We want to make an unpowered knee exoskeleton for skiing. It's for people whose knees or thighs give out before lunch: worn over the trousers, it carries part of their weight past the knees and into the boots. This first grade is for lighter skiers, up to 62 kg. In the usual stance, knees bent a bit under 50 degrees, each leg should take 70 to 110 N, set to suit the wearer (a sixth of 62 kg is about 100 N). Plan on 7,000 sets a year.

It has to fit people from 1.55 m up. The smallest have about 300 mm from the seat to the knee and 220 mm from the knee to the back of the boot; allow at least 70 mm more on each. The knee must still bend to 100 degrees. People must be able to turn the support off for lifts and walking, and on again, with a ski glove and without taking anything off. Someone who sits right back on it puts 75 N·m on each knee, and a fall perhaps twice that. Keep the set under 2.5 kg, and no more than 50 mm out from the side of the knee, or it'll catch on things.

The boots are the customer's own. We can put one 4 mm hole through the back of each shell for an M4 screw, 20 to 40 mm outboard of the middle; the shell is about 5 mm thick there. It should come off the boot without tools. Expect snow, melt water that freezes again, and -20 °C.

The designer's answer:

**Where the support comes from**

The load has to run from the seat to the back of the boot, outside the knee. A straight telescoping strut is the simplest idea. With the smallest setting, though, the distance from hip to boot shrinks from 502 mm with the leg straight to 215 mm in a full crouch. A single telescope can't close to less than half its length, so I take a jointed strut: a thigh member, a hinge beside the knee and a shin member. The boot fixing lies behind the calf, so the strut still has a 15 degree bend when the leg is straight. That keeps it off dead centre, and a knee bend of 47 degrees is 62 degrees at the strut.

At that angle, with the lower telescope half out, the knee lies 135 mm from the line between hip and boot. So 100 N of lift needs 100 × 0.135 = 13.5 N·m at the hinge.

A torsion spring round the hinge would be direct. At 28.5 N·m and 2.6 rad of total wind, 6.5 mm wire needs 1.65 m; coiled at 60 mm that is nearly nine turns, or 57 mm of width. The limit is 50 mm with the cover on. A compression spring along the thigh fits instead, pulled by rope from a quadrant of 25 mm radius. It has 4.2 mm chrome-silicon wire, 26.2 mm outside, 17 active coils and 17.5 N/mm, in a 30 mm aluminium tube.

From the latch point to the flexion stop the quadrant winds in 25 × 2.0 rad = 50 mm. With 3 to 15 mm of preload, the spring gives at most 65.2 × 17.5 = 1.14 kN, or 28.5 N·m. It is then 94 mm long against 80 mm solid.

One 3 mm rope would carry this, but it bends at a diameter ratio of only 17. Two 2.5 mm ropes side by side run at 20, and either, at 3.3 kN, holds the spring alone. They lie in round grooves on the quadrant, with a common nipple behind a claw. A threaded stud in the spring's cup adjusts their length by 2 mm either way, which takes up swaging tolerance.

Preload is set by a barrel with an M14 × 1.5 thread under the spring. A 2.5 mm hex key turns it by 120 degrees at a time, so each of the 24 steps is 0.5 mm.

**Turning it off**

Releasing a loaded hook would mean dragging it from under as much as 1.3 kN. I let the switch only choose, and the leg do the work. A pawl on the shin hooks a tooth on the quadrant. With the leg nearly straight the quadrant rests on its own stop pin and the hook is unloaded. If the switch is up, a sprung trip rod then lifts the pawl, and the knee swings free. If it is down, a lobe on the lever holds the rod up and the pawl drops in at the next straightening. The price is that the wearer must stand up for a change to take effect.

Quadrant and pawl are pressed and sintered steel, hardened and coated; at 14,000 struts a year the dies are justified. The quadrant's rope grooves are turned before hardening.

**Sitting back on the stop**

The worst load isn't the spring but 75 N·m on the flexion stop. A heel on the shin lands on a braced buttress of the thigh, 41 to 53 mm from the knee axis, so the contact force is 75 / 0.047 = 1.6 kN. A hollow polyurethane buffer takes the last 3.5 degrees. The quadrant's window has 5 degrees left at that point, so tooth and stop pin don't take the blow.

The hinge turns on an 8 mm hardened stainless pin held in both cheeks, with two flanged plastic bushes: 1.6 kN over 2 × 8 × 5.2 mm is 19 MPa. The shells are moulded, the thigh's in PA6-GF50 and the shin's in PA6-GF30, and screwed together on the strut's middle plane. The shin's case tapers down the whole socket of the lower tube, so that the moment crosses no narrow neck.

The telescopes see the same moment. Fully drawn, the boot's ball is 293 mm from the knee and 124 mm from the middle of the lower clamp, so the rod carries 75 × 124 / 293 = 32 N·m there. A 12 mm rod with an 8 mm bore has a section modulus of 136 mm³, which would give 233 MPa, and 466 in a fall. With a 6 mm bore it has 159 mm³, which gives 200 MPa, and 400 in a fall, and the blocker still passes. 6061 would yield at about 275 MPa. I use 7075-T6, at about 500, for rods and outer tubes.

**Length, hip and boot**

Each rod slides 80 mm in a slit 16 mm tube and is held by a cam clamp. The clamp needn't carry the support: a threaded-rod blocker stands inside, on a circlip above and on a cross pin below. To find 80 mm in the thigh without a longer strut, the upper tube reaches 82 mm below its seat in the cap, into the spring's cup. At full draw 36 mm of the upper rod and 35 mm of the lower stay in their tubes.

At the top, the rod clicks into a moulded connector and a sprung brass button frees it. The connector swings on a stamped stainless plate that takes a 50 mm seat strap closed by hook and loop. Elastics to a bought buckle keep the harness up.

At the boot, one M4 screw holds an 8 mm ball stud through the shell, between penny washers. A sprung sleeve slides back 7.7 mm to let the ball out of its socket. Hip and boot joints are free and carry force only: on the stop, 75 N·m over a 212 mm lever is about 350 N.

Neoprene wraps, cut on steel-rule dies, hold the strut to thigh and calf. Most of their exposed edges are taped, and stretch fabric covers the knee.

**Assembly and service**

The ropes are set to length in the cup on the bench. Spring and cup go into their tube with the barrel, and the nipple passes down through it. The knee is stacked on its pin: hinge base, shin base, quadrant, spring cartridge, pawl, lower tube, then the two lids. Trip rod, cap with upper tube, switch, clamps and rods follow. The strut slides into its sewn wrap from the opening behind the knee and comes out the same way. With it out and bent, the length of rope that winds can be inspected. There is no wiring. Holes in the cup and an open foot in the shin case let melt water out.

**Against the brief**

- Support of 70 to 110 N: missed at both ends of the length range. With the upper telescope shut and the lower half out I get 69 to 108 N, and 76 to 119 N with both shut. With both fully out the lever grows to 164 mm and only 57 to 89 N is left, so a tall skier of 62 kg won't get the full sixth. It needs two more springs to choose from: 70 × 122 / (25 × 21.3) = 16 N/mm for short legs and 110 × 164 / (25 × 33.3) = 21.7 N/mm for long ones. The stiffer reaches 1.4 kN on the stop, for which wire, ropes, latch and the moulded floor under the barrel have to be worked out. Neither spring is in the model yet, and both must be before release.
- Fit: met, at 292 to 372 mm above the knee, where 300 to 370 is asked, and 213 to 293 mm below, for 220 to 290.
- Knee bend of 100 degrees: met, at 120.
- Off and on with a glove: to be tested. The paddle is 22 mm wide, and the change waits for a straight leg.
- 75 N·m on the stop: met in the rods by the sum above; the shells and the hip and boot fittings are to be tested.
- Twice that in a fall: missed at the ball stud's neck, and to be tested elsewhere. The rods keep about 20% to yield; with an 8 mm bore it would be 7%. The ball socket is pressed into the lower rod by an 8.2 mm plug, which sees 350 N × 23.5 mm / 54 mm³ = 150 MPa on the stop and about 300 in a fall. Brass would be close to its yield there, so the socket is nickel-aluminium bronze, which yields at 345 or more and doesn't gall on the stainless ball. The ball stud's 4.4 mm neck is not strong enough yet: 350 N × sin 36° × 5.4 mm / 8.4 mm³ is 130 MPa, with thrust 150, and about 300 in a fall. Annealed 303 stainless yields at about 240, so the stud must be of a stronger steel before release, such as hardened 17-4 PH at about 1,000. A thicker neck would touch the sleeve's slot within the joint's 15 degrees of swing. I estimate 108 MPa in the hinge shells. Moist PA6-GF30 holds 110, and a harder fall could crack it; the PA6-GF50 that I use there holds about 150. This stiffer nylon must be tested for cracks in the cold. The shin's shells take the same blow in PA6-GF30, and their stress has still to be worked out.
- Under 2.5 kg: about 2.1 kg by estimate, to be weighed.
- 50 mm at the knee: met, at about 42 mm with the cloth.
- Boot: met in the single M4 screw and in unclipping without tools; the hole's place is to be tested. The stud is turned in by 36 degrees to reach the back of the shell; that it lands 20 to 40 mm outboard of the middle isn't shown, and must be tried on boots.
- Snow and -20 °C: to be tested, also with melt water frozen again in latch, switch and ball sleeve.
- 7,000 sets a year: the moulds and dies suit it; not costed.

Two parts limit the life. The ropes may last 150,000 deep turns or more, and the spring perhaps 20,000 strokes right down to the stop at full preload; both are estimates for the 17.5 N/mm spring, still to be tested. The stiffer one will wear the ropes out sooner. The preload key enters from the side next to the leg, so support is set before the wrap goes on.

design.py (build123d, millimetres) builds the pieces and their assembly, and ends with product, the parts list, where each made piece names the folder of its shop programs. Its other words: bodies: what moves as one, the first standing still; joins: how the copies of a body hold; cables: drawn only; order: each copy with the way it comes from, and how far; show: about six seconds of the product at work; stands: false if it is held, hung or bolted down; mounted: what a wall, door or bench holds; in_place: wound, tied or threaded where it sits; yearly: how many are made in a year; spec: the ratings, loads, sizes and flows of such a product. Part 1 of 3:

FILE: design.py
"""Passive ski knee exoskeleton: two sprung struts in neoprene wraps, from a seat harness to the backs of the ski boots."""
import functools
import math

from build123d import *


# A strut's frame has its origin on the knee axis: x forward, y up the thigh, z to the wearer's right.
# Turned pieces are lists of rows (diameter, z) or (diameter, z, corner radius).
RIGHT, LEFT = 1, -1
SIDES = (RIGHT, LEFT)
DRAFT = 1

# ---- The stance
HIP_HALF, HIP_HEIGHT = 200, 498.5  # hip pivots, from the middle and above the lowest point
HIP_FLEX, SPLAY = 7, 7  # thighs forward, knees turned out
HARNESS_TILT = 30  # the seat strap runs down and back under the buttocks
BEND = {RIGHT: 50, LEFT: 75}  # angle between the members of each strut
STRAIGHT, FOLDED = 15, 135  # that angle with the leg straight, and on the flexion stop
HIP_RANGE = (-20, 70)
HIP_Y = 292  # knee axis to hip pivot, upper rod at its shortest
TRAVEL, LOWER_OUT = 80, 40  # of each telescope; the lower rod's setting

# ---- Knee hinge
AXIS_X = 25  # spring axis ahead of the knee axis, and the rope's radius on the quadrant
KNEE_PIN_D, KNEE_PIN_L = 8, 28
HINGE_R, HINGE_HALF, HINGE_ROOM = 26, 13.5, 10.7  # cheek: radius, outer face, inner face
HINGE_FRONT, HINGE_BOTTOM = 51, -6
FLOOR_Y, BARREL_Y, ROOF_Y, TUBE_Y, HINGE_TOP = 24.5, 28.5, 30.5, 38.5, 112
HEEL_ANGLE, HEEL_TO = 23, 53  # the flexion stop, where the shin's heel meets the thigh's buttress: a face through the knee axis, so far behind the lower tube, and its reach
BUTTRESS_RISE, BUTTRESS_WALL, BUTTRESS_WEB = 42, 3.5, 4  # its brace rises to the sleeve at this angle
BUMPER_D, BUMPER_BORE, BUMPER_REACH, BUMPER_SUNK = 10, 4, 35.5, 2.8  # hollow buffer in the stop's face, squeezed over the last 3.5 degrees
WALL, LEAD_IN, PIN_PLAY = 2.5, 0.4, 0.7  # of the shells; at the mouths of their holes; at the ends of a dowel, which may be 0.5 long
SLEEVE_R = 17.5  # of the hinge shells round the spring tube
WINDOW_H, WINDOW_SILL = 6, 23  # in both shells: its sills rise at this angle, and the key swings 120 degrees between them
PEG_D, HINGE_PEG_Y, SWITCH_PEG_Y = 5, 72, 170  # pegs that key the shells to the spring tube
STOP_PIN_D, STOP_PIN_L, STOP_R, STOP_ANGLE = 4, 22, 17, 45
BUFFER_D, BUFFER_L, BUFFER_AT = 6, 20, (35.5, -7)  # extension buffer
SCREW_SEAT, SCREW_HOLE, SCREW_PILOT, SCREW_BORE = 5, 3.1, 2.4, 6.2  # 2.9 x 13 screws for plastics
SCREW_EAR_R, SCREW_EAR_H, SCREW_WEB = 4, 8.5, 11  # an ear is (x, y, the way in which its web runs to the shell)
HINGE_EARS, HINGE_POST = [(4.5, 36.5, 0), (4.5, 95, 0), (4.5, 106, 0), (49, 34.5, 180), (49, 45.5, 180), (49, 106, 180)], (35.3, 8)
SHIN_R, SHIN_HALF, SHIN_ROOM = 12.3, 9.6, 6.6  # eye radius, outer face, inner face
SHIN_FLOOR, SOCKET_R, SOCKET_END = -40, 11, -104
KEEL_FOOT, DRAIN_Y = (4, -100), -74  # the case tapers down the socket to this point; below that height its front wall is open, and melt water runs out
HEEL_FOOT = (-4, -88)  # where the heel's brace runs into the socket
SHIN_EARS, SHIN_POST = [(-13.5, -87, 0), (-13.5, -98, 0), (13.5, -98, 180), (53, -32, 147)], (13.8, -50)
GUARD_FRONT, GUARD_BOTTOM, GUARD_MOUTH = 53.5, -30.5, (38.7, 4.4)  # round the pawl's tail, with the leg straight; the trip nut's way in: from x, half width
BUSH_OD, BUSH_Z = 10, 5.1  # flanged bushes, flanges toward the quadrant

# ---- Quadrant and pawl, as they lie with the leg straight
LATCH_W = 8
QUADRANT_R, TOOTH_R, TOOTH_FACE, TOOTH_TOP, TOOTH_HEEL = 21.4, 23.1, -53, -59, -74  # radii, and angles round the knee axis
BACKLASH = 5  # the pawl's hook stands this far off the tooth's face: the latch changes over anywhere within it
OVERRUN = 5  # of the stop pin's window, so that the flexion stop takes a fall even as it gives
HUB_R, RIM_R, CLAW_RIM_R, SPOKE_W = 8, 18, 16.5, 4  # what the quadrant's windows leave
ROPE_D, ROPE_PITCH, GROOVE_W, GROOVE_LAND = 2.5, 2.8, 2.7, 0.7  # two ropes side by side, each in a round groove; the land between these lies so far under their centres
DRUM_R, DRUM_TO = 27, 120  # the grooves run out at both ends of the drum
NIPPLE_D, NIPPLE_L, NIPPLE_ANGLE, CLAW_R, CLAW_LIP, CLAW_T = 7, 9, -12, 30.5, 2.5, 4  # the nipple lies in line with the ropes, behind a claw
PAWL_R, PAWL_ANGLE, PAWL_PIN_D, PAWL_PIN_L, PAWL_BUSH_OD, PAWL_EYE = 33, -98, 6, 16, 8, 6.3
TAIL_FROM, TAIL_RISE, TAIL_END, PAWL_LIFT = (33, -19), 15, 47.5, 10
PAWL_SPRING_X, PAWL_SEAT_Y, PAWL_FLOOR_Y = 24, -25.5, -39.5  # on the shin member

# ---- Springs: wire, outer diameter, active coils, free length, fitted length
MAIN_FREE, MAIN_SET = 159, 3  # least preload
SQUEEZE = 24.5
MAIN_SPRING = (4.2, 26.2, 17, MAIN_FREE, MAIN_FREE - MAIN_SET - SQUEEZE)  # the light grade: 17.5 N/mm, 1.14 kN at most
PAWL_SPRING = (0.6, 5, 7, 16.5, PAWL_SEAT_Y - PAWL_FLOOR_Y)
TRIP_SPRING = (0.7, 5.5, 24, 51, 34.5)
DETENT_SPRING = (0.9, 5.8, 5.5, 12, 10)
BUTTON_SPRING = (0.5, 6.5, 3, 9, 5.4)
SLEEVE_SPRING = (0.7, 11.3, 4, 23, 14)

# ---- Spring cartridge
LEAD, TURNS, MARKS = 1.5, 8, 5  # 24 steps of 120 degrees, read on five marks
SEAT_Y, SEAT_H, INDICATOR_Z, INDICATOR_D = 39.5, 6, 3, 3
CUP_Y = SEAT_Y + SEAT_H + MAIN_FREE - MAIN_SET
CUP_DEPTH, CUP_FLOOR, CUP_D, CUP_BORE = 85, 3, 17.2, 15.25  # at rest the cup stands 4.3 under the cap, so the ropes stay taut as they bed in
CUP_DRAIN = (3, 2, CUP_FLOOR + 1 - CUP_DEPTH)  # two holes let melt water out: diameter, depth, height
SPRING_TUBE_D, SPRING_TUBE_BORE, CAP_Y, CAP_THREAD = 30, 27, 216, 28
BARREL_D, KEY_HOLE_D, KEY_HOLE_Z, KEY_HOLE_DEPTH = 27.8, 3, 5.5, 7  # the 2.5 mm hex key is the lever
BARREL_OUTSIDE = [(10.4, -4), (11, -3.7), (11, 0), (BARREL_D - 1, 0), (BARREL_D, 0.5), (BARREL_D, 9.8), (11.8, 9.8), (11.8, 12.65), (14, 13.75), (14, 32.5), (12, 33.5)]  # M14 x 1.5
BARREL_INSIDE = [(8.6, -4), (8.6, 33.5)]  # passes the ropes' nipple and stud
SEAT_OUTSIDE = [(25.6, 0), (26.6, 0.5), (26.6, SEAT_H), (17, SEAT_H), (17, 8.5), (16, 9)]
SEAT_INSIDE = [(14, 0), (14, 9)]
CUP_OUTSIDE = [(CUP_D - 1, -CUP_DEPTH), (CUP_D, 0.5 - CUP_DEPTH), (CUP_D, 0), (26.7, 0), (26.7, 2), (25.7, 2.5)]
CUP_INSIDE = [(5, -CUP_DEPTH), (5, CUP_FLOOR - CUP_DEPTH), (CUP_BORE, CUP_FLOOR - CUP_DEPTH), (CUP_BORE, 2), (CUP_BORE + 1, 2.5)]  # its floor is tapped M5
SPRING_TUBE_OUTSIDE = [(29.4, 0), (SPRING_TUBE_D, 0.3), (SPRING_TUBE_D, CAP_Y - TUBE_Y)]
SPRING_TUBE_INSIDE = [(SPRING_TUBE_BORE, 0), (SPRING_TUBE_BORE, CAP_Y - TUBE_Y - 9), (CAP_THREAD, CAP_Y - TUBE_Y - 9), (CAP_THREAD, CAP_Y - TUBE_Y)]
CAP_OUTSIDE = [(26.6, -7.7), (CAP_THREAD, -7), (CAP_THREAD, -2), (26.6, -2), (26.6, 0), (30, 0), (30, 5.5), (19, 13)]  # M28 x 1
CAP_INSIDE = [(14.5, -7.7), (14.5, -3), (15.5, -3), (15.5, 12.5), (16.5, 13)]
SPANNER_HOLE = (3, 4, 2.8)  # two in the cap's rim: diameter, depth, height
STUD_D, STUD_L, STUD_THREAD, STUD_FLATS = 7.5, 24, 13, 6  # the ropes' swaged M5 end, with flats for a 6 mm spanner
TAKE_UP = 2  # the stud screws so far either way in the cup's floor, to set the ropes' length, and a nut locks it

# ---- Switch
TRIP_X, TRIP_D, TRIP_BEND, TRIP_THREAD = AXIS_X + 18.5, 3, 4.5, 12
TRIP_NUT_Y = FLOOR_Y - TRIP_SPRING[4]  # the nuts set the angle of release, and have 3 mm of room either way
TRIP_END = TRIP_NUT_Y - 4.5
SWITCH_AT, SWITCH_THROW = (AXIS_X + 24, 189), 64
LOBE_R, LOBE_ANGLE, LOBE_D, HUB_D, HUB_HALF = 7.3, 116, 4, 7, 7.3  # the lobe rests past centre under the rod's bent end
DETENT_X, DETENT_D, NIB_R, NIB_ANGLE, NIB_D = SWITCH_AT[0] + 1, 6, 4.5, -114, 3  # a nib on the hub snaps over a sprung ball, which holds the lever at either end
SWITCH_PIN_D, PADDLE_W, ARM_T = 3, 22, 2.4
PADDLE = [(6.5, 11.6, 0.8), (7.9, 13.6, 1.2), (15, 7, 13), (15, -7.4, 1), (12.6, -7.4, 1), (12.6, 5.9, 10.6)]
SWITCH_FROM, SWITCH_TOP, SWITCH_FRONT, SWITCH_HALF = 140, 200, AXIS_X + 32, 10
COLLAR_R, RIB_R, RIB_FROM, RIB_PITCH, RIBS = 16.8, 17.5, 158, 7, 6
SWITCH_EARS, SWITCH_POSTS = [(AXIS_X - 20, 150, 0)], [(AXIS_X + 25.4, 152), (AXIS_X + 27, 165)]

# ---- Telescopes
ROD_D, ROD_BORE, TUBE_D, TUBE_BORE = 12, 6, 16, 12.2
UPPER_TUBE_Y, UPPER_MOUTH, STEM_OD = 131, 265, 14.2  # the tube's stem dips into the spring's cup
FLOOR_BORE, FLOOR_GROOVE, FLOOR_SLOT, FLOOR_Z, FLOOR_T, REAMED = 12, 12.5, 1.1, 1.5, 1, 118  # the upper blocker stands on a circlip DIN 472 12 x 1, below the reamed length
LOWER_TUBE_Y, LOWER_MOUTH, SHIN_PIN_Z = SHIN_FLOOR - WALL, -180, 5.7  # its foot and pin
CLAMP_SEAT, CLAMP_W, CLAMP_BACK, SLIT_W, SLIT_L = 15.5, 16, 11, 1.5, 24  # the clamp's middle lies CLAMP_BACK from the mouth
CLIP_BACK, CLIP_WIRE, CLIP_GROOVE = 2.1, 1.6, 14.4  # DIN 7993 A16
CLAMP_D, LUG_HALF, LUG_END, CLAMP_GAP, CLAMP_SCREW_X = 20.4, 6.5, -14.5, 2, -10.6
CAM_R, CAM_RISE, CAM_PAST, CAM_PIN_D, LEVER_T, LEVER_OPEN = 4.9, 0.4, 10, 6, 2.2, 184
LEVER_LEAVES, LEVER_LIP = 45, 10  # the handle leaves the ring at this angle, and runs straight on as a lip for the finger
SCREW_SLOT = (1.8, 3.4)  # in the cam: where it ends, and its width
SHIN_PIN_D = 4  # the lower blocker stands on this
TICK_PITCH, TICK_W, TICK_DEPTH = 10, 1, 0.3
PLUG_D, PLUG_L, PLUG_BORE = 8.22, 12, 8.2  # end fittings, knurled and pressed into the rods
BLOCKER_D, BLOCKER_L, FLANGE_NUT_H = 5, 100, 5
BLOCKER_MIN = 3 * FLANGE_NUT_H  # foot of the blocker to the rod's end
UPPER_ROD_Y = UPPER_TUBE_Y + FLOOR_Z + FLOOR_T + BLOCKER_MIN
LOWER_ROD_Y = LOWER_TUBE_Y - SHIN_PIN_Z - SHIN_PIN_D / 2 - BLOCKER_MIN
LOWER_ROD_L = 124
ROD_DRAIN_D = 2.5  # in the lower rod, just above its plug and toward the calf

# ---- Harness connector; origin on the hip pivot
ROD_X, ROD_END_Y = 14, 5
UPPER_ROD_L = HIP_Y + ROD_END_Y - UPPER_ROD_Y
BODY_BACK, BODY_FRONT, BODY_BOTTOM, BODY_TOP, BODY_HALF = 2.5, 23, -9, 20, 8.2
EAR_R, EAR_HALF, TAB_TOP, TAB_W, TAB_T, TAB_RIM = 7.2, 5.8, 39, 17, 4, 1.5
CORE_OUTS = [(4.7, 6.7, -6.5, 9.6, 1.5), (4.7, 20.6, 7.6, 9.6, 4.6)]  # in both faces, to even the walls: x from, to, y from, to, floor
BUTTON_D, BUTTON_L, BUTTON_X, BUTTON_Y, BUTTON_STROKE = 9, 23.5, 9.5, 13.5, 1.4
CATCH_D, NECK_D, KEEPER_D, KEEPER_DEPTH = 6.1, 3.5, 4.2, 3  # the button's cross hole, and the hole that the ring's pin keeps it by
RING_X, RING_Y, RING_PIN_D, RING_PIN_L, LUG_T = 28, -1.5, 2.5, 20, 3
RING_WIRE, RING_LOOP, RING_NECK, RING_REACH, RING_HALF = 2.5, 2.7, 6, 20, 14.5
TIP_OUTSIDE = [(7.6, -PLUG_L), (PLUG_D, 0.8 - PLUG_L), (PLUG_D, 0), (11.8, 0), (11.8, 1.1), (11, 1.5), (5.5, 1.5), (5.5, 3.8), (NECK_D, 3.8), (NECK_D, 13.2), (5.5, 13.2), (5.5, 14.2), (2.8, 17)]
SPIGOT_L = BUTTON_SPRING[4] - BUTTON_STROKE  # inside the spring; it ends the button's stroke
BUTTON_OUTSIDE = [(4.4, -SPIGOT_L), (5, 0.3 - SPIGOT_L), (5, 0), (8.2, 0), (BUTTON_D, 0.4), (BUTTON_D, BUTTON_L - 0.7), (7.6, BUTTON_L)]
PIVOT_D, PIVOT_L, SPACER_L = 6, 20, 6  # sleeve nut M4 x 20
PLATE_T, PLATE_Z, PLATE_L, PLATE_BACK, BAR_W, SLOT_W = 2, -14, 62, -25.5, 6, 5
BEAD_X, BEAD_L, BEAD_W, BEAD_R, BEAD_H = -8.8, 36, 2.5, 1, 0.6  # pressed into the plate along its slot: its flat top, and its height

# ---- Boot end; z from the ball's centre toward the knee
BALL_D, BALL_OFFSET, SOCKET_D, SOCKET_HALF, STEM_D, STEM_END = 8, 2.7, 12, 7, 9.6, 23.5
STEM_FLAT, KEY_L = 4.15, 2.5  # a flat on the stem keys the sleeve, so that its slot stays over the ball's pocket
SLEEVE_D, SLEEVE_FROM, SLEEVE_TO, SLEEVE_STROKE, SLEEVE_SLOT, FLUTES, FLUTE_DEPTH = 15, -3.6, 24.4, 7.7, 6.8, 16, 0.35
SOCKET_OUTSIDE = [(7, -SOCKET_HALF), (SOCKET_D, 1.4 - SOCKET_HALF, 2), (SOCKET_D, SOCKET_HALF), (STEM_D, SOCKET_HALF), (STEM_D, STEM_END), (PLUG_D, STEM_END), (PLUG_D, STEM_END + PLUG_L - 0.8), (7.6, STEM_END + PLUG_L)]
SLEEVE_INSIDE = [(12.1, SLEEVE_FROM), (12.1, SOCKET_HALF), (2 * STEM_FLAT, SOCKET_HALF), (2 * STEM_FLAT, SOCKET_HALF + KEY_L), (11.6, SOCKET_HALF + KEY_L),
                 (11.6, STEM_END - SLEEVE_STROKE), (12.1, STEM_END - SLEEVE_STROKE), (12.1, SLEEVE_TO)]
BALL_NECK_D, BALL_BLEND, HEX_AF, HEX_FROM, HEX_TO, BALL_THREAD, BALL_DRILL = 4.4, 2, 10, 11.5, 17.5, 6.6, 8  # 10 mm spanner, M4
STUD_TURN, BALL_SWING = 36, 15  # the stud points forward and inward, to the back of the boot
BOOT_WALL, WASHER_D, WASHER_T = 5, 16, 1.2  # the boot's shell and strap lie between the stud's two penny washers

# ---- Cloth
NEOPRENE, POCKET_T, PAD_T, WEBBING, TAPE = 3, 2, 4, 1.5, 1
SEAT_STRAP_W, ELASTIC_W, BINDING_W = 50, 25, 7
SEAT_LAP, SEAT_LAP_END = 54, 222  # the seat strap is loop tape: the hook tape on each of its tails, and how far from the middle that lies
COVER, COVER_SLOPE = (58, 19, 24), 60  # the sleeve over the knee: x and z of its shoulder, and its radius; the fall in front of it
GUSSET_T, GUSSET_SPAN, GUSSET_RIM = 1.5, 90, -29  # degrees that it spans, z of its edge
SEAT_BACK, SEAT_ANGLE, BELLY, BELLY_ANGLE = -135, 28, 150, 35  # where the straps lie round the wearer
HIP_PAD, HIP_PAD_R, HIP_PAD_Z, SEAT_PAD = (150, 105), 46, -24.5, (290, 70)
BUCKLE_W, BUCKLE_H, BUCKLE_L, BUCKLE_SOCKET, BUCKLE_SLOT, BUCKLE_BAR, BUCKLE_WALL, BUCKLE_RING = 31, 8, 49, 31, 3.5, 3.2, 1.4, 6  # side-release buckle 25


# ======== Drawing aids
def sin(angle):
    return math.sin(math.radians(angle))


def cos(angle):
    return math.cos(math.radians(angle))


def tan(angle):
    return math.tan(math.radians(angle))


def turn(point, angle):
    x, y, *rest = point
    return (x * cos(angle) - y * sin(angle), x * sin(angle) + y * cos(angle), *rest)


def polar(radius, angle):
    return turn((radius, 0), angle)


def along(point, heading, x=None, z=None):
    """Where a run that leaves the point on that heading reaches x, or z."""
    return (x, point[1] + (x - point[0]) * tan(heading)) if z is None else (point[0] + (z - point[1]) / tan(heading), z)


def beside(point, heading, distance):
    return (point[0] - distance * sin(heading), point[1] + distance * cos(heading))


def path(points, radii, closed=False):
    """Lines through the points, with an arc at each corner that has a radius."""
    turns = []
    for k, (here, radius) in enumerate(zip(points, radii)):
        if radius:
            back, on = (points[k - 1] - here).normalized(), (points[(k + 1) % len(points)] - here).normalized()
            half = math.acos(back.dot(on)) / 2
            cut = radius / math.tan(half)
            turns.append((here + back * cut, here + (back + on).normalized() * (radius / math.sin(half) - radius), here + on * cut))
        else:
            turns.append((here, here, here))
    edges = []
    for before, corner in zip(turns[-1:] + turns if closed else turns, turns if closed else turns[1:]):
        if (corner[0] - before[2]).length > 1e-6:
            edges.append(Edge.make_line(before[2], corner[0]))
        if (corner[2] - corner[0]).length > 1e-6:
            edges.append(Edge.make_three_point_arc(*corner))
    return edges


def rounded(corners):
    """A face with corners (x, y) or (x, y, radius)."""
    if sum(a[0] * b[1] - a[1] * b[0] for a, b in zip(corners, corners[1:] + corners[:1])) < 0:
        corners = corners[::-1]
    return Face(Wire(path([Vector(*c[:2]) for c in corners], [(*c, 0)[2] for c in corners], closed=True)))


def disc(radius, at=(0, 0)):
    return Face(Wire.make_circle(radius, Plane((*at, 0))))


def joined(*faces):
    return faces[0].fuse(*faces[1:]).clean().face()


def half_section(outside, inside=None):
    """What is revolved about z to give a turned piece."""
    inside = inside or [(0, outside[0][1]), (0, outside[-1][1])]
    return Plane.XZ * rounded([(d / 2, *rest) for d, *rest in outside + inside[::-1]])


def tapped(start, way, d, thread, drill_d, drill):
    """Rows of a blind tapped hole that opens at start and runs along z that way."""
    return [(d, start), (d, start + way * thread), (drill_d, start + way * thread), (drill_d, start + way * drill), (0, start + way * (drill + drill_d / 2 / tan(59)))]


def drilled(d, depth, point=118):
    """The room that a drill leaves, from z = 0 down."""
    return Solid.revolve(half_section([(0, -depth - d / 2 * tan(90 - point / 2)), (d, -depth), (d, 0)]), 360, Axis.Z)


def wire(d, corners):
    """Round wire through corners (x, y, z, bend radius)."""
    line = Wire(path([Vector(*c[:3]) for c in corners], [(*c, 0)[3] for c in corners]))
    return Solid.sweep(Face(Wire.make_circle(d / 2, Plane(line @ 0, z_dir=line % 0))), line)


def drawn(face, start, end, draft=DRAFT):
    """A moulded shape: the face at height start, narrowing toward height end."""
    shape = Solid.extrude_taper(face, (0, 0, abs(end - start)), draft)
    return (shape if end > start else shape.mirror(Plane.XY)).translate((0, 0, start))


def post(radius, at, start, end, draft=DRAFT):
    """A round boss or core pin that narrows from height start to height end."""
    length, plane = abs(end - start), Plane((*at, start), z_dir=(0, 0, end - start))
    return Solid.make_cone(radius, radius - length * tan(draft), length, plane) if draft else Solid.make_cylinder(radius, length, plane)


def half_round(radius, x, y0, y1, draft=DRAFT):
    """Half a cylinder that lies along y on the parting plane; its ends have draft."""
    lean, high = (radius + 1) * tan(draft), radius + 1
    side = Face(Wire.make_polygon([(x - high, y0, 0), (x - high, y1, 0), (x - high, y1 - lean, high), (x - high, y0 + lean, high)]))
    return Solid.make_cylinder(radius, y1 - y0 + 2, Plane((x, y0 - 1, 0), x_dir=(0, 0, -1), z_dir=(0, 1, 0))).intersect(Solid.extrude(side, (2 * high, 0, 0))).solid()


def runs(corners, leans=(), at=Location()):
    """Flat runs of cloth between corners (x, z, bend radius), standing along y; leans: the degrees by which each leans outward as y rises."""
    points, up, out = [Vector(c[0], 0, c[1]) for c in corners], Vector(0, 1, 0), []
    for a, b, row, lean in zip(points, points[1:], corners, leans or [0] * len(points)):
        along = (b - a).normalized()
        plane = Plane(a, x_dir=along, z_dir=along.cross(up) * cos(lean) - up * sin(lean))
        out.append((Plane(at * plane.location), (b - a).length, (*row, 0)[2]))
    return out


def eye(bar, heading, radius, side, closing, gap=0.2, lap=0):
    """Corners of a strap that comes along heading, passes round a bar, closes on itself at an angle down to a gap."""
    reach = radius * tan(45 + closing / 2)
    tail = (radius + reach - gap) / tan(closing)
    ends = [(radius - tail, side * (radius - gap), 10), (radius - tail - lap, side * (radius - gap), 0)] if lap else [(radius - tail, side * (radius - gap), 0)]
    corners = [turn(c, heading) for c in [(radius, side * radius, radius), (radius, -side * reach, radius), *ends]]
    return [(bar[0] + x, bar[1] + z, r) for x, z, r in corners]


class Drape:
    """How cloth lies when it is worn: flat runs, joined by round bends.
    Patterns are measured on the cloth spread out, from the point of the base run that is nearest the origin."""

    def __init__(self, rows, base=0):
        planes, self.base, self.bends = [row[0] for row in rows], base, []
        self.start, self.end = planes[0].origin, planes[-1].from_local_coords((rows[-1][1], 0))
        for a, (b, _, radius) in zip(planes, rows[1:]):
            line = a.z_dir.cross(b.z_dir).normalized()
            way = 1 if line.Y < 0 else -1
            line, angle = line * -way, way * math.acos(a.z_dir.dot(b.z_dir))
            across = line.cross(b.z_dir)
            corner = b.origin + across * ((a.origin - b.origin).dot(a.z_dir) / across.dot(a.z_dir))
            back = radius * math.tan(abs(angle) / 2)
            frames = [Plane(corner + line.cross(p.z_dir) * back * k, x_dir=line.cross(p.z_dir), z_dir=p.z_dir) for p, k in ((a, -1), (b, 1))]
            self.bends.append((*(f.location for f in frames), angle, way * radius))
        self.runs = [Plane(p.z_dir * p.z_dir.dot(p.origin), x_dir=p.x_dir, z_dir=p.z_dir).location for p in planes]
        for k in range(base, len(self.bends)):
            first, last, angle, radius = self.bends[k]
            self.runs[k + 1] = last * Pos(-angle * radius, 0) * first.inverse() * self.runs[k]
        for k in reversed(range(base)):
            first, last, angle, radius = self.bends[k]
            self.runs[k] = first * Pos(angle * radius, 0) * last.inverse() * self.runs[k + 1]
        self.lines = [run.inverse() * bend[0] for run, bend in zip(self.runs, self.bends)]
        self.span = [(run.inverse() * Pos(p)).position.X for run, p in ((self.runs[0], self.start), (self.runs[-1], self.end))]

    def point(self, x, y, height=0):
        """Where a point of the pattern lies, at a height above the inner face."""
        def past(j):
            return (self.lines[j].inverse() * Pos(x, y)).position

        k = self.base
        while k < len(self.bends) and past(k).X > self.bends[k][2] * self.bends[k][3]:
            k += 1
        while 0 < k <= self.base and past(k - 1).X < 0:
            k -= 1
        for j in (k, k - 1):
            if 0 <= j < len(self.bends) and 0 <= past(j).X <= self.bends[j][2] * self.bends[j][3]:
                first, _, _, radius = self.bends[j]
                angle = past(j).X / radius
                return (first * Pos((radius - height) * math.sin(angle), past(j).Y, radius - (radius - height) * math.cos(angle))).position
        return (self.runs[k] * Pos(x, y, height)).position

    def section(self, y, low, high):
        """The cloth's section at y, between two heights above the inner face."""
        def level(frame, x, height):
            at, way = (frame * Pos(x, 0, height)).position, frame.y_axis.direction
            return at + way * ((y - at.Y) / way.Y)

        sides = []
        for height in (low, high):
            ends = [level(run, x, height) for run, x in zip((self.runs[0], self.runs[-1]), self.span)]
            edges, here = [], ends[0]
            for first, last, angle, radius in self.bends:
                a, b = level(first, 0, height), level(last, 0, height)
                if (a - here).length > 1e-6:
                    edges.append(Edge.make_line(here, a))
                edges.append(Edge.make_bezier(a, level(first, (radius - height) * math.tan(angle / 2), height), b, weights=[1, math.cos(angle / 2), 1]))
                here = b
            sides.append(([*edges, Edge.make_line(here, ends[1])], ends))
        return Face(Wire([*sides[0][0], *sides[1][0], *(Edge.make_line(a, b) for a, b in zip(sides[0][1], sides[1][1]))]))

    def panel(self, pattern, thickness, lift=0):
        """The pattern cut from cloth of that thickness, as it lies lift above the inner face."""
        knives, levels = [], []
        for edge in pattern.edges():
            steps = max(4, round(edge.length / 2))
            flat = [edge @ (k / steps) for k in range(steps + 1)]
            rails = [[self.point(p.X, p.Y, h) for p in flat] for h in (lift - 0.3, lift + thickness + 0.3)]
            knives.append(Face.make_surface_from_curves(*(Edge.make_spline(r, parameters=list(range(steps + 1))) for r in rails)))
            levels += [p.Y for p in rails[0]]
        cloth = Solid.make_loft([self.section(y, lift, lift + thickness).outer_wire() for y in (min(levels) - 3, max(levels) + 3)], ruled=True)
        parts = cloth.split(Compound(knives), keep=Keep.ALL)
        return min(parts, key=lambda part: (part.bounding_box().size.Y > max(levels) - min(levels) + 2.5, abs(part.volume - pattern.area * thickness)))


# ======== Knee hinge
PAWL_AT = polar(PAWL_R, PAWL_ANGLE)
STOP_AT = polar(STOP_R, STOP_ANGLE)
SWING = FOLDED - STRAIGHT - BACKLASH  # of the quadrant
SHOULDER_Y = BUFFER_AT[1] - BUFFER_D / 2
INDICATOR_Y = SEAT_Y + INDICATOR_Z
ROOM_R = DRUM_R + 0.7  # what the shells leave free round the quadrant's drum


def add_ears(ears, lid):
    """Screw ears beside a half shell, each on a web of its own width: the heads sit on the lid's, the threads bite in the base's."""
    r = SCREW_EAR_R
    web = Face(Wire([Edge.make_three_point_arc((0, r), (-r, 0), (0, -r)), *Wire.make_polygon([(0, -r), (SCREW_WEB, -r), (SCREW_WEB, r), (0, r)], close=False).edges()]))
    for x, y, heading in ears:
        add(drawn(web, 0, SCREW_SEAT if lid else SCREW_EAR_H).moved(Pos(x, y) * Rot(0, 0, heading)))


def add_posts(posts, lid, ceiling):
    """Screw posts inside a half shell."""
    for at in posts:
        add(post(4.6 if lid else 3.2, at, ceiling + 0.5, 0))


def cut_screw_holes(ears, posts, lid):
    for at in ears + posts:
        add(post((SCREW_HOLE if lid else SCREW_PILOT) / 2, at[:2], 0, 9 if at in ears else 8.6, 0 if lid else DRAFT / 2), mode=Mode.SUBTRACT)


def cut_counterbores(posts, lid, top):
    for at in posts if lid else []:
        add(post(SCREW_BORE / 2, at, top, SCREW_SEAT), mode=Mode.SUBTRACT)


def cut_lead_in(d, at, face, way):
    """The chamfer at the mouth of a hole that runs that way from a face."""
    add(post(d / 2 + LEAD_IN, at, face, face + way * 2 * LEAD_IN, 45), mode=Mode.SUBTRACT)


def cut_pin_hole(d, at, face, end):
    add(post(d / 2, at, face - 1, end, 0), mode=Mode.SUBTRACT)
    cut_lead_in(d, at, face, 1)


def on_heel(reach, depth=0):
    """A point of the shin's heel: so far from the knee axis along the stop's face, and so deep behind it."""
    return turn((depth, -reach), -HEEL_ANGLE)


def on_buttress(reach, depth=0):
    """The same on the thigh, where the heel lands."""
    return turn(on_heel(reach, -depth), -FOLDED)


BUMPER_AT = on_buttress(BUMPER_REACH, BUMPER_SUNK)


def buttress_pocket():
    """In the buttress's outer face, between stop wall, brace and roof."""
    corner = on_buttress(HEEL_TO - 2.2, BUTTRESS_WALL)
    with BuildSketch() as pocket:
        add(rounded([(*corner, 1.5), along(corner, BUTTRESS_RISE, x=AXIS_X + 1), (AXIS_X + 1, ROOF_Y + 0.5), along(corner, 90 - HEEL_ANGLE - FOLDED, z=ROOF_Y + 0.5)]))
        add(disc(BUMPER_D / 2 + 3, BUMPER_AT), mode=Mode.SUBTRACT)
    return pocket.sketch.face()


@functools.cache
def hinge_skin(lid):
    """The outside of a hinge shell, solid."""
    tip = on_buttress(HEEL_TO)
    buttress = [along(tip, BUTTRESS_RISE, x=AXIS_X), (*along(tip, BUTTRESS_RISE, x=tip[0] - 2), 4), polar(HINGE_R - 0.5, 172)]
    outline = joined(disc(HINGE_R), rounded([(0, HINGE_BOTTOM), (HINGE_FRONT, HINGE_BOTTOM, 3), (HINGE_FRONT, BARREL_Y, 3), (AXIS_X, BARREL_Y), *buttress]))
    rear, (front, high, _) = HINGE_EARS[0][0], HINGE_EARS[-1]
    key, pocket = BARREL_Y + KEY_HOLE_Z, buttress_pocket()
    with BuildPart() as skin:
        add(drawn(outline, 0, HINGE_HALF))
        fillet(skin.faces().sort_by(Axis.Z)[-1].edges(), 1.2)
        add(drawn(pocket, HINGE_HALF + 0.5, BUTTRESS_WEB), mode=Mode.SUBTRACT)
        add(drawn(rounded([(BUFFER_AT[0] - 4.7, -8.7), (BUFFER_AT[0] + 4.7, -8.7), (BUFFER_AT[0] + 4.7, -4), (BUFFER_AT[0] - 4.7, -4)]), 0, 12))  # holds the buffer
        add(post(7, (0, 0), HINGE_HALF - 1, KNEE_PIN_L / 2))
        add(half_round(SLEEVE_R, AXIS_X, FLOOR_Y, HINGE_TOP))
        add(half_round(3.8, TRIP_X, FLOOR_Y, HINGE_TOP))
        add(drawn(rounded([(rear - 1, FLOOR_Y), (front + 1, FLOOR_Y), (front + 1, high), (rear - 1, high), (*along(tip, BUTTRESS_RISE, x=rear - 1), 25), along(tip, BUTTRESS_RISE, x=rear - 12)]), 0, BUTTRESS_WEB))  # flanges up to the top ears
        add_ears(HINGE_EARS, lid)
        for _, y, _ in [] if lid else HINGE_EARS[3:]:  # the long webs over the trip rod are cored out
            add(post(SCREW_EAR_R - WALL, (TRIP_X + 0.5, y), SCREW_EAR_H + 0.5, TRIP_D / 2 + WALL + 0.2), mode=Mode.SUBTRACT)
        cut_counterbores([HINGE_POST], lid, HINGE_HALF)
        cut_lead_in(KNEE_PIN_D, (0, 0), KNEE_PIN_L / 2, -1)
        with Locations(*[(AXIS_X + 4 * s, INDICATOR_Y + k * LEAD * TURNS / (MARKS - 1), SLEEVE_R) for s in SIDES for k in range(MARKS)]):  # preload scale
            Box(3, 1, 2.4, mode=Mode.SUBTRACT)
        window = Plane.YZ.offset(AXIS_X) * rounded([(key - WINDOW_H / 2, 0, 2), (key + WINDOW_H / 2, 0, 2), (key + WINDOW_H / 2 + 0.4, SLEEVE_R + 1), (key - WINDOW_H / 2 - 0.4, SLEEVE_R + 1)])
        for s in SIDES:
            extrude(window, 1.5 * SLEEVE_R, dir=(s * cos(WINDOW_SILL), 0, sin(WINDOW_SILL)), mode=Mode.SUBTRACT)
        with BuildSketch(Plane.XY.offset(SLEEVE_R)):
            with Locations((AXIS_X, INDICATOR_Y + LEAD * TURNS / 2)):
                SlotCenterToCenter(LEAD * TURNS, INDICATOR_D + 0.2, rotation=90)
        extrude(amount=-3, mode=Mode.SUBTRACT)
    return skin.part


def hinge_shell(lid):
    """Half of the thigh member's fork: a cheek for the knee pin, the floor under the barrel, a sleeve round the spring tube, and the buttress that leads the flexion stop's load into it."""
    back = SHIN_R + 0.6  # clears the folded shin
    room = joined(disc(ROOM_R), rounded([on_buttress(70), on_buttress(back / sin(HEEL_ANGLE)), turn((-back, -20), -FOLDED), (0, FLOOR_Y), (HINGE_FRONT - WALL, FLOOR_Y), (HINGE_FRONT - WALL, HINGE_BOTTOM + WALL),
                                         (BUFFER_AT[0] + 4.5, HINGE_BOTTOM + WALL), (BUFFER_AT[0] + 3.5, -2.2), (BUFFER_AT[0] - 4.3, -2.2), (BUFFER_AT[0] - 4.3, -40), (-40, -40)]))
    with BuildPart() as shell:
        add(hinge_skin(lid))
        add(drawn(room, 0, HINGE_ROOM), mode=Mode.SUBTRACT)
        add(half_round(BARREL_OUTSIDE[1][0] / 2 + 0.1, AXIS_X, FLOOR_Y - 1, BARREL_Y + 1), mode=Mode.SUBTRACT)
        add(half_round(BARREL_D / 2 + 0.2, AXIS_X, BARREL_Y - BARREL_D / 2 * tan(DRAFT / 2), TUBE_Y + 1, DRAFT / 2), mode=Mode.SUBTRACT)
        add(half_round(SPRING_TUBE_D / 2, AXIS_X, TUBE_Y, HINGE_TOP + 1, 0), mode=Mode.SUBTRACT)
        add(half_round(TRIP_D / 2 + 0.2, TRIP_X, FLOOR_Y - 1, HINGE_TOP + 1), mode=Mode.SUBTRACT)
        add(half_round(TRIP_SPRING[1] / 2 + 0.3, TRIP_X, HINGE_BOTTOM - 1, 0), mode=Mode.SUBTRACT)
        add(post(PEG_D / 2, (AXIS_X, HINGE_PEG_Y), SPRING_TUBE_D / 2 + 0.5, SPRING_TUBE_BORE / 2 + 0.2, 0))
        add(post(3.9, STOP_AT, HINGE_ROOM + 0.5, LATCH_W / 2 + 0.3))
        add_posts([HINGE_POST], lid, HINGE_ROOM)
        cut_counterbores([HINGE_POST], lid, HINGE_HALF)
        cut_screw_holes(HINGE_EARS, [HINGE_POST], lid)
        cut_pin_hole(STOP_PIN_D, STOP_AT, LATCH_W / 2 + 0.3, (STOP_PIN_L + PIN_PLAY) / 2)
        add(post(BUFFER_D / 2 + 0.05, BUFFER_AT, 0, BUFFER_L / 2, DRAFT / 2), mode=Mode.SUBTRACT)
        add(post(BUMPER_D / 2 + 0.05, BUMPER_AT, 0, BUFFER_L / 2, DRAFT / 2), mode=Mode.SUBTRACT)
        cut_pin_hole(KNEE_PIN_D, (0, 0), HINGE_ROOM, KNEE_PIN_L)
        if not lid:
            mirror(about=Plane.XY, mode=Mode.REPLACE)
    return shell.part


def make_hinge_lid():
    return hinge_shell(True)


def make_hinge_base():
    return hinge_shell(False)


def on_straight(*corners):
    """Corners that are given with the leg straight, on the shin member."""
    return [turn(c, STRAIGHT) for c in corners]


PAWL_PIVOT = turn(PAWL_AT, STRAIGHT)
POCKET_TOP = PAWL_FLOOR_Y + 7  # of the walls round the pawl's spring
CHIN = turn((GUARD_FRONT, GUARD_BOTTOM), STRAIGHT)
KEEL = math.degrees(math.atan2(CHIN[1] - KEEL_FOOT[1], CHIN[0] - KEEL_FOOT[0]))  # the heading of the case's front wall


def heel_pocket():
    """In the heel's outer face, between stop wall, brace and socket."""
    tip = on_heel(HEEL_TO + 1)
    brace = math.degrees(math.atan2(HEEL_FOOT[1] - tip[1], HEEL_FOOT[0] - tip[0]))
    inside, top = beside(tip, brace, WALL + 0.3), SHIN_FLOOR - WALL - 1
    corner = turn(along(turn(inside, HEEL_ANGLE), brace + HEEL_ANGLE, x=BUTTRESS_WALL), -HEEL_ANGLE)
    return rounded([(*along(corner, 90 - HEEL_ANGLE, z=top), 1.5), (*corner, 3), along(corner, brace, x=HEEL_FOOT[0]), (HEEL_FOOT[0], top)])


@functools.cache
def shin_skin(lid):
    """The outside of a shin shell, solid. Its case runs down the whole socket, and so takes the knee's moment into the tube without a neck."""
    guard = on_straight((GUARD_FRONT, SHOULDER_Y, 1.5), (17, SHOULDER_Y, 6))
    heel = [(*on_heel(SHIN_R / sin(HEEL_ANGLE)), 6), (*on_heel(HEEL_TO + 1), 3), HEEL_FOOT]
    outline = [*heel, KEEL_FOOT, (*CHIN, 5), *guard, (SHIN_R * tan(30), SHIN_R, SHIN_R - 0.4), (-SHIN_R, SHIN_R, SHIN_R - 0.4)]
    with BuildPart() as skin:
        add(drawn(rounded(outline), 0, SHIN_HALF))
        fillet(skin.faces().sort_by(Axis.Z)[-1].edges(), 1)
        add(post(4.6, PAWL_PIVOT, SHIN_HALF - 1, SHIN_HALF + 0.6))  # over the end of the pawl's pin
        add(drawn(heel_pocket(), SHIN_HALF + 0.5, WALL), mode=Mode.SUBTRACT)
        add(half_round(SOCKET_R, 0, SOCKET_END, SHIN_FLOOR))
        add_ears(SHIN_EARS, lid)
        cut_counterbores([SHIN_POST], lid, SOCKET_R)
    return skin.part


def shin_shell(lid):
    """Half of the shin member: an eye on the knee pin, a heel for the flexion stop, a case that guards the pawl and drains at its foot, and a socket for the lower tube."""
    nose, under, shoulder = GUARD_FRONT - WALL, SHOULDER_Y - WALL, BUFFER_AT[0] - 4
    wall, back = beside(CHIN, KEEL, WALL), 1.2 - ROOM_R
    corner = turn(along(turn(wall, -STRAIGHT), KEEL - STRAIGHT, x=nose), STRAIGHT)
    lip = along(wall, KEEL, z=DRAIN_Y)
    funnel = [(SOCKET_R + 0.1, SHIN_FLOOR, 2), (SOCKET_R + 0.1, KEEL_FOOT[1] + 8), (lip[0] + 8, KEEL_FOOT[1] + 8), beside(lip, KEEL, -2 * WALL), lip, (*corner, 2.5)]
    room = [(-20, 25), (-20, back), (BUTTRESS_WALL - SHIN_R, back, 1), (*along(on_heel(0, 4), -90 - HEEL_ANGLE, z=SHIN_FLOOR), 2), *funnel, *on_straight((nose, under), (shoulder, under), (shoulder, 20))]
    mouth_from, mouth_half = GUARD_MOUTH
    seat = PAWL_SPRING[1] / 2 + 0.2
    pocket = [(PAWL_SPRING_X + s * x, y) for s in SIDES for x, y in [(seat, PAWL_FLOOR_Y), (seat, POCKET_TOP), (seat + 2, POCKET_TOP), (seat + 2, PAWL_FLOOR_Y - WALL)][::s]]
    with BuildPart() as shell:
        add(shin_skin(lid))
        add(drawn(rounded(room), 0, SHIN_ROOM), mode=Mode.SUBTRACT)
        add(drawn(rounded(on_straight((mouth_from, under - 1), (nose, under - 1), (nose, SHOULDER_Y + 1), (mouth_from, SHOULDER_Y + 1))), 0, mouth_half), mode=Mode.SUBTRACT)
        add(drawn(rounded(pocket), SHIN_ROOM + 0.5, 0))
        add(half_round(1.5, PAWL_SPRING_X, PAWL_FLOOR_Y - WALL - 1, PAWL_FLOOR_Y + 1), mode=Mode.SUBTRACT)  # drains the spring's pocket
        add(drawn(rounded([(PAWL_SPRING_X + x, y) for x, y in [(-0.8, POCKET_TOP), (-0.8, PAWL_FLOOR_Y - 1), (0.8, PAWL_FLOOR_Y - 1), (0.8, POCKET_TOP)]]), SHIN_ROOM + 0.5, 2.8))  # guides the pawl's spring
        add(post(SHIN_R - 1.5, (0, 0), SHIN_ROOM + 0.5, BUSH_Z))
        add(post(5.4, PAWL_PIVOT, SHIN_ROOM + 0.5, LATCH_W / 2 + 0.2))
        add_posts([SHIN_POST], lid, SHIN_ROOM)
        add(half_round(TUBE_D / 2, 0, SOCKET_END - 1, LOWER_TUBE_Y, 0), mode=Mode.SUBTRACT)
        cut_counterbores([SHIN_POST], lid, SOCKET_R)
        cut_screw_holes(SHIN_EARS, [SHIN_POST], lid)
        cut_pin_hole(PAWL_PIN_D, PAWL_PIVOT, LATCH_W / 2 + 0.2, (PAWL_PIN_L + PIN_PLAY) / 2)
        cut_pin_hole(BUSH_OD, (0, 0), BUSH_Z, SHIN_HALF + 1)
        add(post(SHIN_PIN_D / 2, (0, LOWER_TUBE_Y - SHIN_PIN_Z), 0, SOCKET_R + 1, 0), mode=Mode.SUBTRACT)
        if not lid:
            mirror(about=Plane.XY, mode=Mode.REPLACE)
    return shell.part


def make_shin_lid():
    return shin_shell(True)


def make_shin_base():
    return shin_shell(False)


def spoke_window(radius, start, end, margin):
    """A window in the quadrant, from its hub out to a radius; its ends stand a margin inside two angles."""
    with BuildSketch() as window:
        Circle(radius)
        Circle(HUB_R, mode=Mode.SUBTRACT)
        for angle, way in ((start, 1), (end, -1)):
            with Locations(turn((0, way * margin), angle)):
                Rectangle(3 * radius, 3 * radius, rotation=angle, align=(Align.CENTER, Align.MAX if way > 0 else Align.MIN), mode=Mode.SUBTRACT)
        fillet(window.vertices(), 1.5)
    return window.sketch.face()


def quadrant_outline():
    """The quadrant as it is pressed: drum, claw for the nipple, tooth, a window for the stop pin, and two that lighten it."""
    tooth = [polar(QUADRANT_R - 1, TOOTH_FACE), polar(TOOTH_R, TOOTH_FACE), (*polar(TOOTH_R, TOOTH_TOP), 3), polar(QUADRANT_R - 0.3, TOOTH_HEEL)]
    lip, outer = AXIS_X + NIPPLE_D / 2 + 0.1, CLAW_R - 0.15
    claw = [(QUADRANT_R - 1, 0), (lip, 0), (lip, -CLAW_LIP, 0.5), (outer, -CLAW_LIP, 0.5), (outer, CLAW_T, 3), (DRUM_R - 3, CLAW_T + 7)]
    drum = Wire([Edge.make_circle(DRUM_R, start_angle=NIPPLE_ANGLE, end_angle=DRUM_TO),
                 *Wire.make_polygon([polar(DRUM_R, DRUM_TO), polar(QUADRANT_R - 1, DRUM_TO + 16), (0, 0), polar(DRUM_R, NIPPLE_ANGLE)], close=False).edges()])
    windows = [spoke_window(STOP_R + STOP_PIN_D / 2 + 0.3, STOP_ANGLE, STOP_ANGLE + SWING + OVERRUN, -STOP_PIN_D / 2),
               spoke_window(RIM_R, STOP_ANGLE + SWING + 26, TOOTH_TOP, SPOKE_W / 2), spoke_window(CLAW_RIM_R, TOOTH_TOP, STOP_ANGLE - 26, SPOKE_W / 2)]
    with BuildSketch() as outline:
        Circle(QUADRANT_R)
        add([Face(drum), rounded(tooth), rounded([turn(c, NIPPLE_ANGLE) for c in claw])])
        fillet(outline.vertices().sort_by_distance(polar(QUADRANT_R, TOOTH_FACE))[0], 0.5)
        add(windows, mode=Mode.SUBTRACT)
    return outline.sketch.face()


GROOVE_R = AXIS_X + (GROOVE_W - ROPE_D) / 2  # to the centre of a groove's round floor


def make_quadrant():
    outline = quadrant_outline()
    with BuildPart() as quadrant:
        extrude(outline, LATCH_W / 2, both=True)
        Hole(BUSH_OD / 2)
        with BuildSketch(Plane.XZ):
            with Locations(*[(GROOVE_R + 5, s * ROPE_PITCH / 2) for s in SIDES]):
                SlotCenterToCenter(10, GROOVE_W)
            with Locations((GROOVE_R - GROOVE_LAND, 0)):
                Rectangle(10, ROPE_PITCH, align=(Align.MIN, Align.CENTER))
        revolve(axis=Axis.Z, mode=Mode.SUBTRACT)
    return quadrant.part


def pawl_outline():
    """Hook, tail and spring seat, about the pawl's own pin. The tail passes under the rope's nipple."""
    hook, tip, clear = TOOTH_FACE + BACKLASH, QUADRANT_R + 0.2, TOOTH_R + 0.6
    end = TAIL_FROM[1] + (TAIL_END - TAIL_FROM[0]) * tan(TAIL_RISE)
    seat = [turn((PAWL_SPRING_X + x, PAWL_SEAT_Y + y, r), -STRAIGHT) for x, y, r in [(5.5, 6, 4), (5, -1.2, 0.8), (3.3, -1.2, 0.5), (2.9, 0, 0.5), (-2.9, 0, 0.5), (-3.3, -1.2, 0.5), (-7, -1.2, 2)]]
    corners = [polar(PAWL_R - 4.5, PAWL_ANGLE), (*polar(clear, hook - 28), 20), (*polar(clear, hook - 14), 20), (*polar(clear, hook), 0.5), (*polar(tip, hook), 0.3), (*polar(tip, hook + 8), 1),
               (20, -16, 4), (*TAIL_FROM, 10), (TAIL_END, end, 1), (TAIL_END, end - 4, 2), *seat, polar(PAWL_R + 3.5, PAWL_ANGLE + 5)]
    return joined(rounded(corners).moved(Pos(-PAWL_AT[0], -PAWL_AT[1])), disc(PAWL_EYE))


def make_pawl():
    outline = pawl_outline()
    with BuildPart() as pawl:
        extrude(outline, LATCH_W / 2, both=True)
        Hole(PAWL_BUSH_OD / 2)
    return pawl.part


KNEE_PIN_OUTSIDE = [(7, -KNEE_PIN_L), (KNEE_PIN_D - 0.03, 0.5 - KNEE_PIN_L), (KNEE_PIN_D - 0.03, 0), (12, 0), (12, 1), (11, 1.5)]
KNEE_PIN_TAP, KNEE_PIN_SOCKET = (4, 9, 3.3, 12), (3, 2.5)  # thread, its depth, drill, its depth; hexagon and its depth

def make_knee_pin():
    with BuildPart() as pin:
        revolve(half_section(KNEE_PIN_OUTSIDE, tapped(-KNEE_PIN_L, 1, *KNEE_PIN_TAP) + [(0, KNEE_PIN_OUTSIDE[-1][1])]), Axis.Z)
        cut_socket(KNEE_PIN_OUTSIDE[-1][1], *KNEE_PIN_SOCKET)
    return pin.part


def make_buffer():
    with BuildPart() as buffer:
        Cylinder(BUFFER_D / 2, BUFFER_L)
    return buffer.part


def make_flexion_buffer():
    with BuildPart() as buffer:
        Cylinder(BUMPER_D / 2, BUFFER_L)
        Hole(BUMPER_BORE / 2)
    return buffer.part


# ======== Spring cartridge
def make_barrel():
    with BuildPart() as barrel:
        revolve(half_section(BARREL_OUTSIDE, BARREL_INSIDE), Axis.Z)
        for k in range(3):
            add(drilled(KEY_HOLE_D, KEY_HOLE_DEPTH).moved(Rot(0, 0, 120 * k) * Pos(BARREL_D / 2, 0, KEY_HOLE_Z) * Rot(0, 90, 0)), mode=Mode.SUBTRACT)
    return barrel.part


INDICATOR_L, INDICATOR_SINK = 8, 4.4  # the pins stand out through the slots


def make_spring_seat():
    with BuildPart() as seat:
        revolve(half_section(SEAT_OUTSIDE, SEAT_INSIDE), Axis.Z)
        for s in SIDES:
            add(drilled(INDICATOR_D, INDICATOR_SINK).moved(Pos(0, s * SEAT_OUTSIDE[1][0] / 2, INDICATOR_Z) * Rot(-90 * s, 0, 0)), mode=Mode.SUBTRACT)
    return seat.part


def make_spring_cup():
    with BuildPart() as cup:
        revolve(half_section(CUP_OUTSIDE, CUP_INSIDE), Axis.Z)
        for s in SIDES:
            add(drilled(*CUP_DRAIN[:2]).moved(Pos(0, s * CUP_D / 2, CUP_DRAIN[2]) * Rot(-90 * s, 0, 0)), mode=Mode.SUBTRACT)
    return cup.part


def make_spring_tube():
    with BuildPart() as tube:
        revolve(half_section(SPRING_TUBE_OUTSIDE, SPRING_TUBE_INSIDE), Axis.Z)
        with BuildSketch(Plane.XZ):
            SlotCenterToCenter(2 * (INDICATOR_Y + LEAD * TURNS - TUBE_Y), INDICATOR_D + 0.2, rotation=90)
            with Locations((0, HINGE_PEG_Y - TUBE_Y), (0, SWITCH_PEG_Y - TUBE_Y)):
                Circle(PEG_D / 2 + 0.025)
        extrude(amount=SPRING_TUBE_D, both=True, mode=Mode.SUBTRACT)
    return tube.part


def make_tube_cap():
    with BuildPart() as cap:
        revolve(half_section(CAP_OUTSIDE, CAP_INSIDE), Axis.Z)
        for s in SIDES:
            add(drilled(*SPANNER_HOLE[:2]).moved(Pos(0, s * SPRING_TUBE_D / 2, SPANNER_HOLE[2]) * Rot(-90 * s, 0, 0)), mode=Mode.SUBTRACT)
    return cap.part


def coil(wire_d, outer, coils, free, fitted):
    """The room that a coil spring takes."""
    with BuildPart() as spring:
        with BuildSketch():
            Circle(outer / 2)
            Circle(outer / 2 - wire_d, mode=Mode.SUBTRACT)
        extrude(amount=fitted)
    return spring.part


def make_main_spring():
    return coil(*MAIN_SPRING)


def make_pawl_spring():
    return coil(*PAWL_SPRING)


def make_trip_spring():
    return coil(*TRIP_SPRING)


def make_detent_spring():
    return coil(*DETENT_SPRING)


def make_button_spring():
    return coil(*BUTTON_SPRING)


def make_sleeve_spring():
    return coil(*SLEEVE_SPRING)


# ======== Switch: up, it lets the sprung trip rod down, and that lifts the pawl the next time the leg is straight
def trip_height(radius, centre=(0, 0)):
    """How high above the switch's pivot the rod's bent end lies, at that distance from a centre."""
    return centre[1] + math.sqrt(radius ** 2 - (TRIP_X - SWITCH_AT[0] - centre[0]) ** 2)


TRIP_ON, TRIP_OFF = (trip_height((LOBE_D + TRIP_D) / 2, polar(LOBE_R, LOBE_ANGLE + angle)) for angle in (0, SWITCH_THROW))
TRIP_STROKE, TRIP_CREST = TRIP_ON - TRIP_OFF, trip_height(LOBE_R + (LOBE_D + TRIP_D) / 2) - TRIP_ON
TRIP_TOP = SWITCH_AT[1] + TRIP_ON - TRIP_END
TRIP_ROD = [(0, 0, 0), (0, TRIP_TOP, 0, TRIP_BEND), (0, TRIP_TOP, SWITCH_HALF)]
SHELF = LOBE_R * sin(LOBE_ANGLE + SWITCH_THROW) - LOBE_D / 2  # from the pivot: the lobe lands there


def detent_drop(radius, centre=(0, 0)):
    """How far under the switch's pivot the ball's centre lies, at that distance from a centre."""
    return math.sqrt(radius ** 2 - (DETENT_X - SWITCH_AT[0] - centre[0]) ** 2) - centre[1]


NIB_REACH = (NIB_D + DETENT_D) / 2 - TRIP_BEND * tan(DRAFT)
DETENT_ON, DETENT_OFF = (detent_drop(NIB_REACH, polar(NIB_R, NIB_ANGLE + angle)) for angle in (0, SWITCH_THROW))
DETENT_Y, DETENT_LIFT = SWITCH_AT[1] - DETENT_ON, detent_drop(NIB_R + NIB_REACH) - DETENT_ON
DETENT_FLOOR = DETENT_Y - math.sqrt(DETENT_D ** 2 - (DETENT_SPRING[1] - 2 * DETENT_SPRING[0]) ** 2) / 2 - DETENT_SPRING[4]  # the ball lies in its spring's mouth


def make_trip_rod():
    with BuildPart() as rod:
        add(wire(TRIP_D, TRIP_ROD))
    return rod.part


@functools.cache
def switch_skin(lid):
    """The outside of a switch shell, solid."""
    outline = [(AXIS_X + 8, SWITCH_FROM), (SWITCH_FRONT - 7, SWITCH_FROM, 3), (SWITCH_FRONT, 155, 15), (SWITCH_FRONT, SWITCH_TOP, 11), (AXIS_X + 8, SWITCH_TOP)]
    with BuildPart() as skin:
        add(drawn(rounded(outline), 0, SWITCH_HALF))
        fillet(skin.faces().sort_by(Axis.Z)[-1].edges(), 1.2)
        add(half_round(COLLAR_R, AXIS_X, SWITCH_FROM - 1, SWITCH_TOP + 0.5))
        for k in range(RIBS):
            add(half_round(RIB_R, AXIS_X, RIB_FROM + k * RIB_PITCH - 1, RIB_FROM + k * RIB_PITCH + 1))
        add_ears(SWITCH_EARS, lid)
        cut_counterbores(SWITCH_POSTS, lid, SWITCH_HALF)
    return skin.part


def switch_shell(lid):
    """Half of the ribbed collar that carries the switch on the spring tube."""
    back, front, shelf, sill = AXIS_X + COLLAR_R + 0.1, SWITCH_FRONT - WALL, SWITCH_AT[1] + SHELF - 0.13, SWITCH_AT[1] - ARM_T / 2 - 0.08
    room = [(back, SWITCH_FROM + WALL), (front - 6.1, SWITCH_FROM + WALL), (front, 155.6), (front, sill), (front + 15, sill), (front + 15, 210), (back - 5, 210), (back - 5, shelf),
            (TRIP_X, shelf), (TRIP_X, shelf - WALL), (back, shelf - WALL)]
    guide, top = DETENT_D / 2 + 0.05, DETENT_Y + 1
    cage = [(DETENT_X + s * x, y) for s in SIDES for x, y in [(guide, DETENT_FLOOR), (guide, top), (guide + 1.6, top), (guide + 1.6, DETENT_FLOOR - WALL)][::s]]
    with BuildPart() as shell:
        add(switch_skin(lid))
        add(drawn(rounded(room), 0, SWITCH_HALF - WALL), mode=Mode.SUBTRACT)
        add(drawn(rounded(cage), SWITCH_HALF - WALL + 0.5, 0))  # for the detent's ball and spring
        add(drawn(rounded([(DETENT_X + x, y) for x, y in [(-0.8, top), (-0.8, DETENT_FLOOR - 1), (0.8, DETENT_FLOOR - 1), (0.8, top)]]), SWITCH_HALF - WALL + 0.5, guide + 0.1))
        for low, high in ((DETENT_FLOOR, DETENT_FLOOR + 2), (SWITCH_FROM - 1, SWITCH_FROM + WALL + 1)):  # cage and case drain along the rod
            add(drawn(rounded([(TRIP_X, low), (DETENT_X - guide + 0.5, low), (DETENT_X - guide + 0.5, high), (TRIP_X, high)]), 0, 1), mode=Mode.SUBTRACT)
        add(half_round(SPRING_TUBE_D / 2, AXIS_X, SWITCH_FROM - 2, SWITCH_TOP + 2), mode=Mode.SUBTRACT)
        add(half_round(TRIP_D / 2 + 0.2, TRIP_X, SWITCH_FROM - 2, SWITCH_TOP + 2), mode=Mode.SUBTRACT)
        add(post(PEG_D / 2, (AXIS_X, SWITCH_PEG_Y), SPRING_TUBE_D / 2 + 0.5, SPRING_TUBE_BORE / 2 + 0.2, 0))
        add_posts(SWITCH_POSTS, lid, SWITCH_HALF - WALL)
        cut_counterbores(SWITCH_POSTS, lid, SWITCH_HALF)
        cut_screw_holes(SWITCH_EARS, SWITCH_POSTS, lid)
        cut_pin_hole(SWITCH_PIN_D, SWITCH_AT, SWITCH_HALF - WALL, SWITCH_HALF + 1)
        if lid:
            with BuildSketch():  # the rod's bent end runs in this slot, and can't turn off the lobe
                with Locations((TRIP_X, SWITCH_TOP)):
                    SlotCenterToCenter(2 * (SWITCH_TOP - SWITCH_AT[1] - TRIP_OFF + 0.2), TRIP_D + 0.2, rotation=90)
            extrude(amount=SWITCH_HALF + 1, mode=Mode.SUBTRACT)
        else:
            mirror(about=Plane.XY, mode=Mode.REPLACE)
    return shell.part


def make_switch_lid():
    return switch_shell(True)


def make_switch_base():
    return switch_shell(False)


def make_switch_lever():
    """Parted on the inner face of its lobe, which lies under the straight of the rod's end."""
    neck, parting = LOBE_D / 2 - 0.6, TRIP_BEND
    lobe = joined(rounded([turn(c, LOBE_ANGLE) for c in [(0, -neck), (LOBE_R, -neck), (LOBE_R, neck), (0, neck)]]), disc(LOBE_D / 2, polar(LOBE_R, LOBE_ANGLE)))
    nib = Face(SlotCenterToCenter(NIB_R, NIB_D).wire()).moved(Rot(0, 0, NIB_ANGLE) * Pos(NIB_R / 2, 0))
    arm = rounded([(0, -ARM_T / 2), (13.6, -ARM_T / 2), (13.6, ARM_T / 2), (0, ARM_T / 2)])
    web = rounded([(0, 0), (13.6, 0), (12.6, 6), (9.8, 9.6)])
    with BuildPart() as lever:
        for s in SIDES:
            add(drawn(rounded(PADDLE), parting, s * PADDLE_W / 2))
        top, foot = max(c[1] for c in PADDLE), min(c[1] for c in PADDLE)
        with BuildSketch(Plane.YZ):  # the paddle is oval from the front
            with Locations(((top + foot) / 2, 0)):
                Rectangle(top - foot, 2 * parting)
                with Locations((0, -parting), (0, parting)):
                    Ellipse((top - foot) / 2, PADDLE_W / 2 - parting)
        extrude(amount=2 * PADDLE_W, mode=Mode.INTERSECT)
        for face in (lobe, web):
            extrude(face.moved(Pos(0, 0, parting)), HUB_HALF - parting)
        for s in SIDES:
            add(drawn(arm, parting, s * HUB_HALF))
            add(post(HUB_D / 2, (0, 0), parting, s * HUB_HALF))
        add(drawn(nib, parting, -parting))
        for s in SIDES:
            add(post(SWITCH_PIN_D / 2 + 0.1, (0, 0), parting, s * HUB_HALF, -DRAFT / 2), mode=Mode.SUBTRACT)
    return lever.part


# ======== Telescopes
def mouth(length):
    """Rows of a tube's slit end: the clamp's seat and the groove for its clip."""
    seat, clip = length - CLAMP_BACK - CLAMP_W / 2, length - CLIP_BACK
    return [(TUBE_D, seat), (CLAMP_SEAT, seat), (CLAMP_SEAT, clip - CLIP_WIRE / 2), (CLIP_GROOVE, clip - CLIP_WIRE / 2), (CLIP_GROOVE, clip + CLIP_WIRE / 2),
            (CLAMP_SEAT, clip + CLIP_WIRE / 2), (CLAMP_SEAT, length - 0.5), (CLAMP_SEAT - 1, length)]
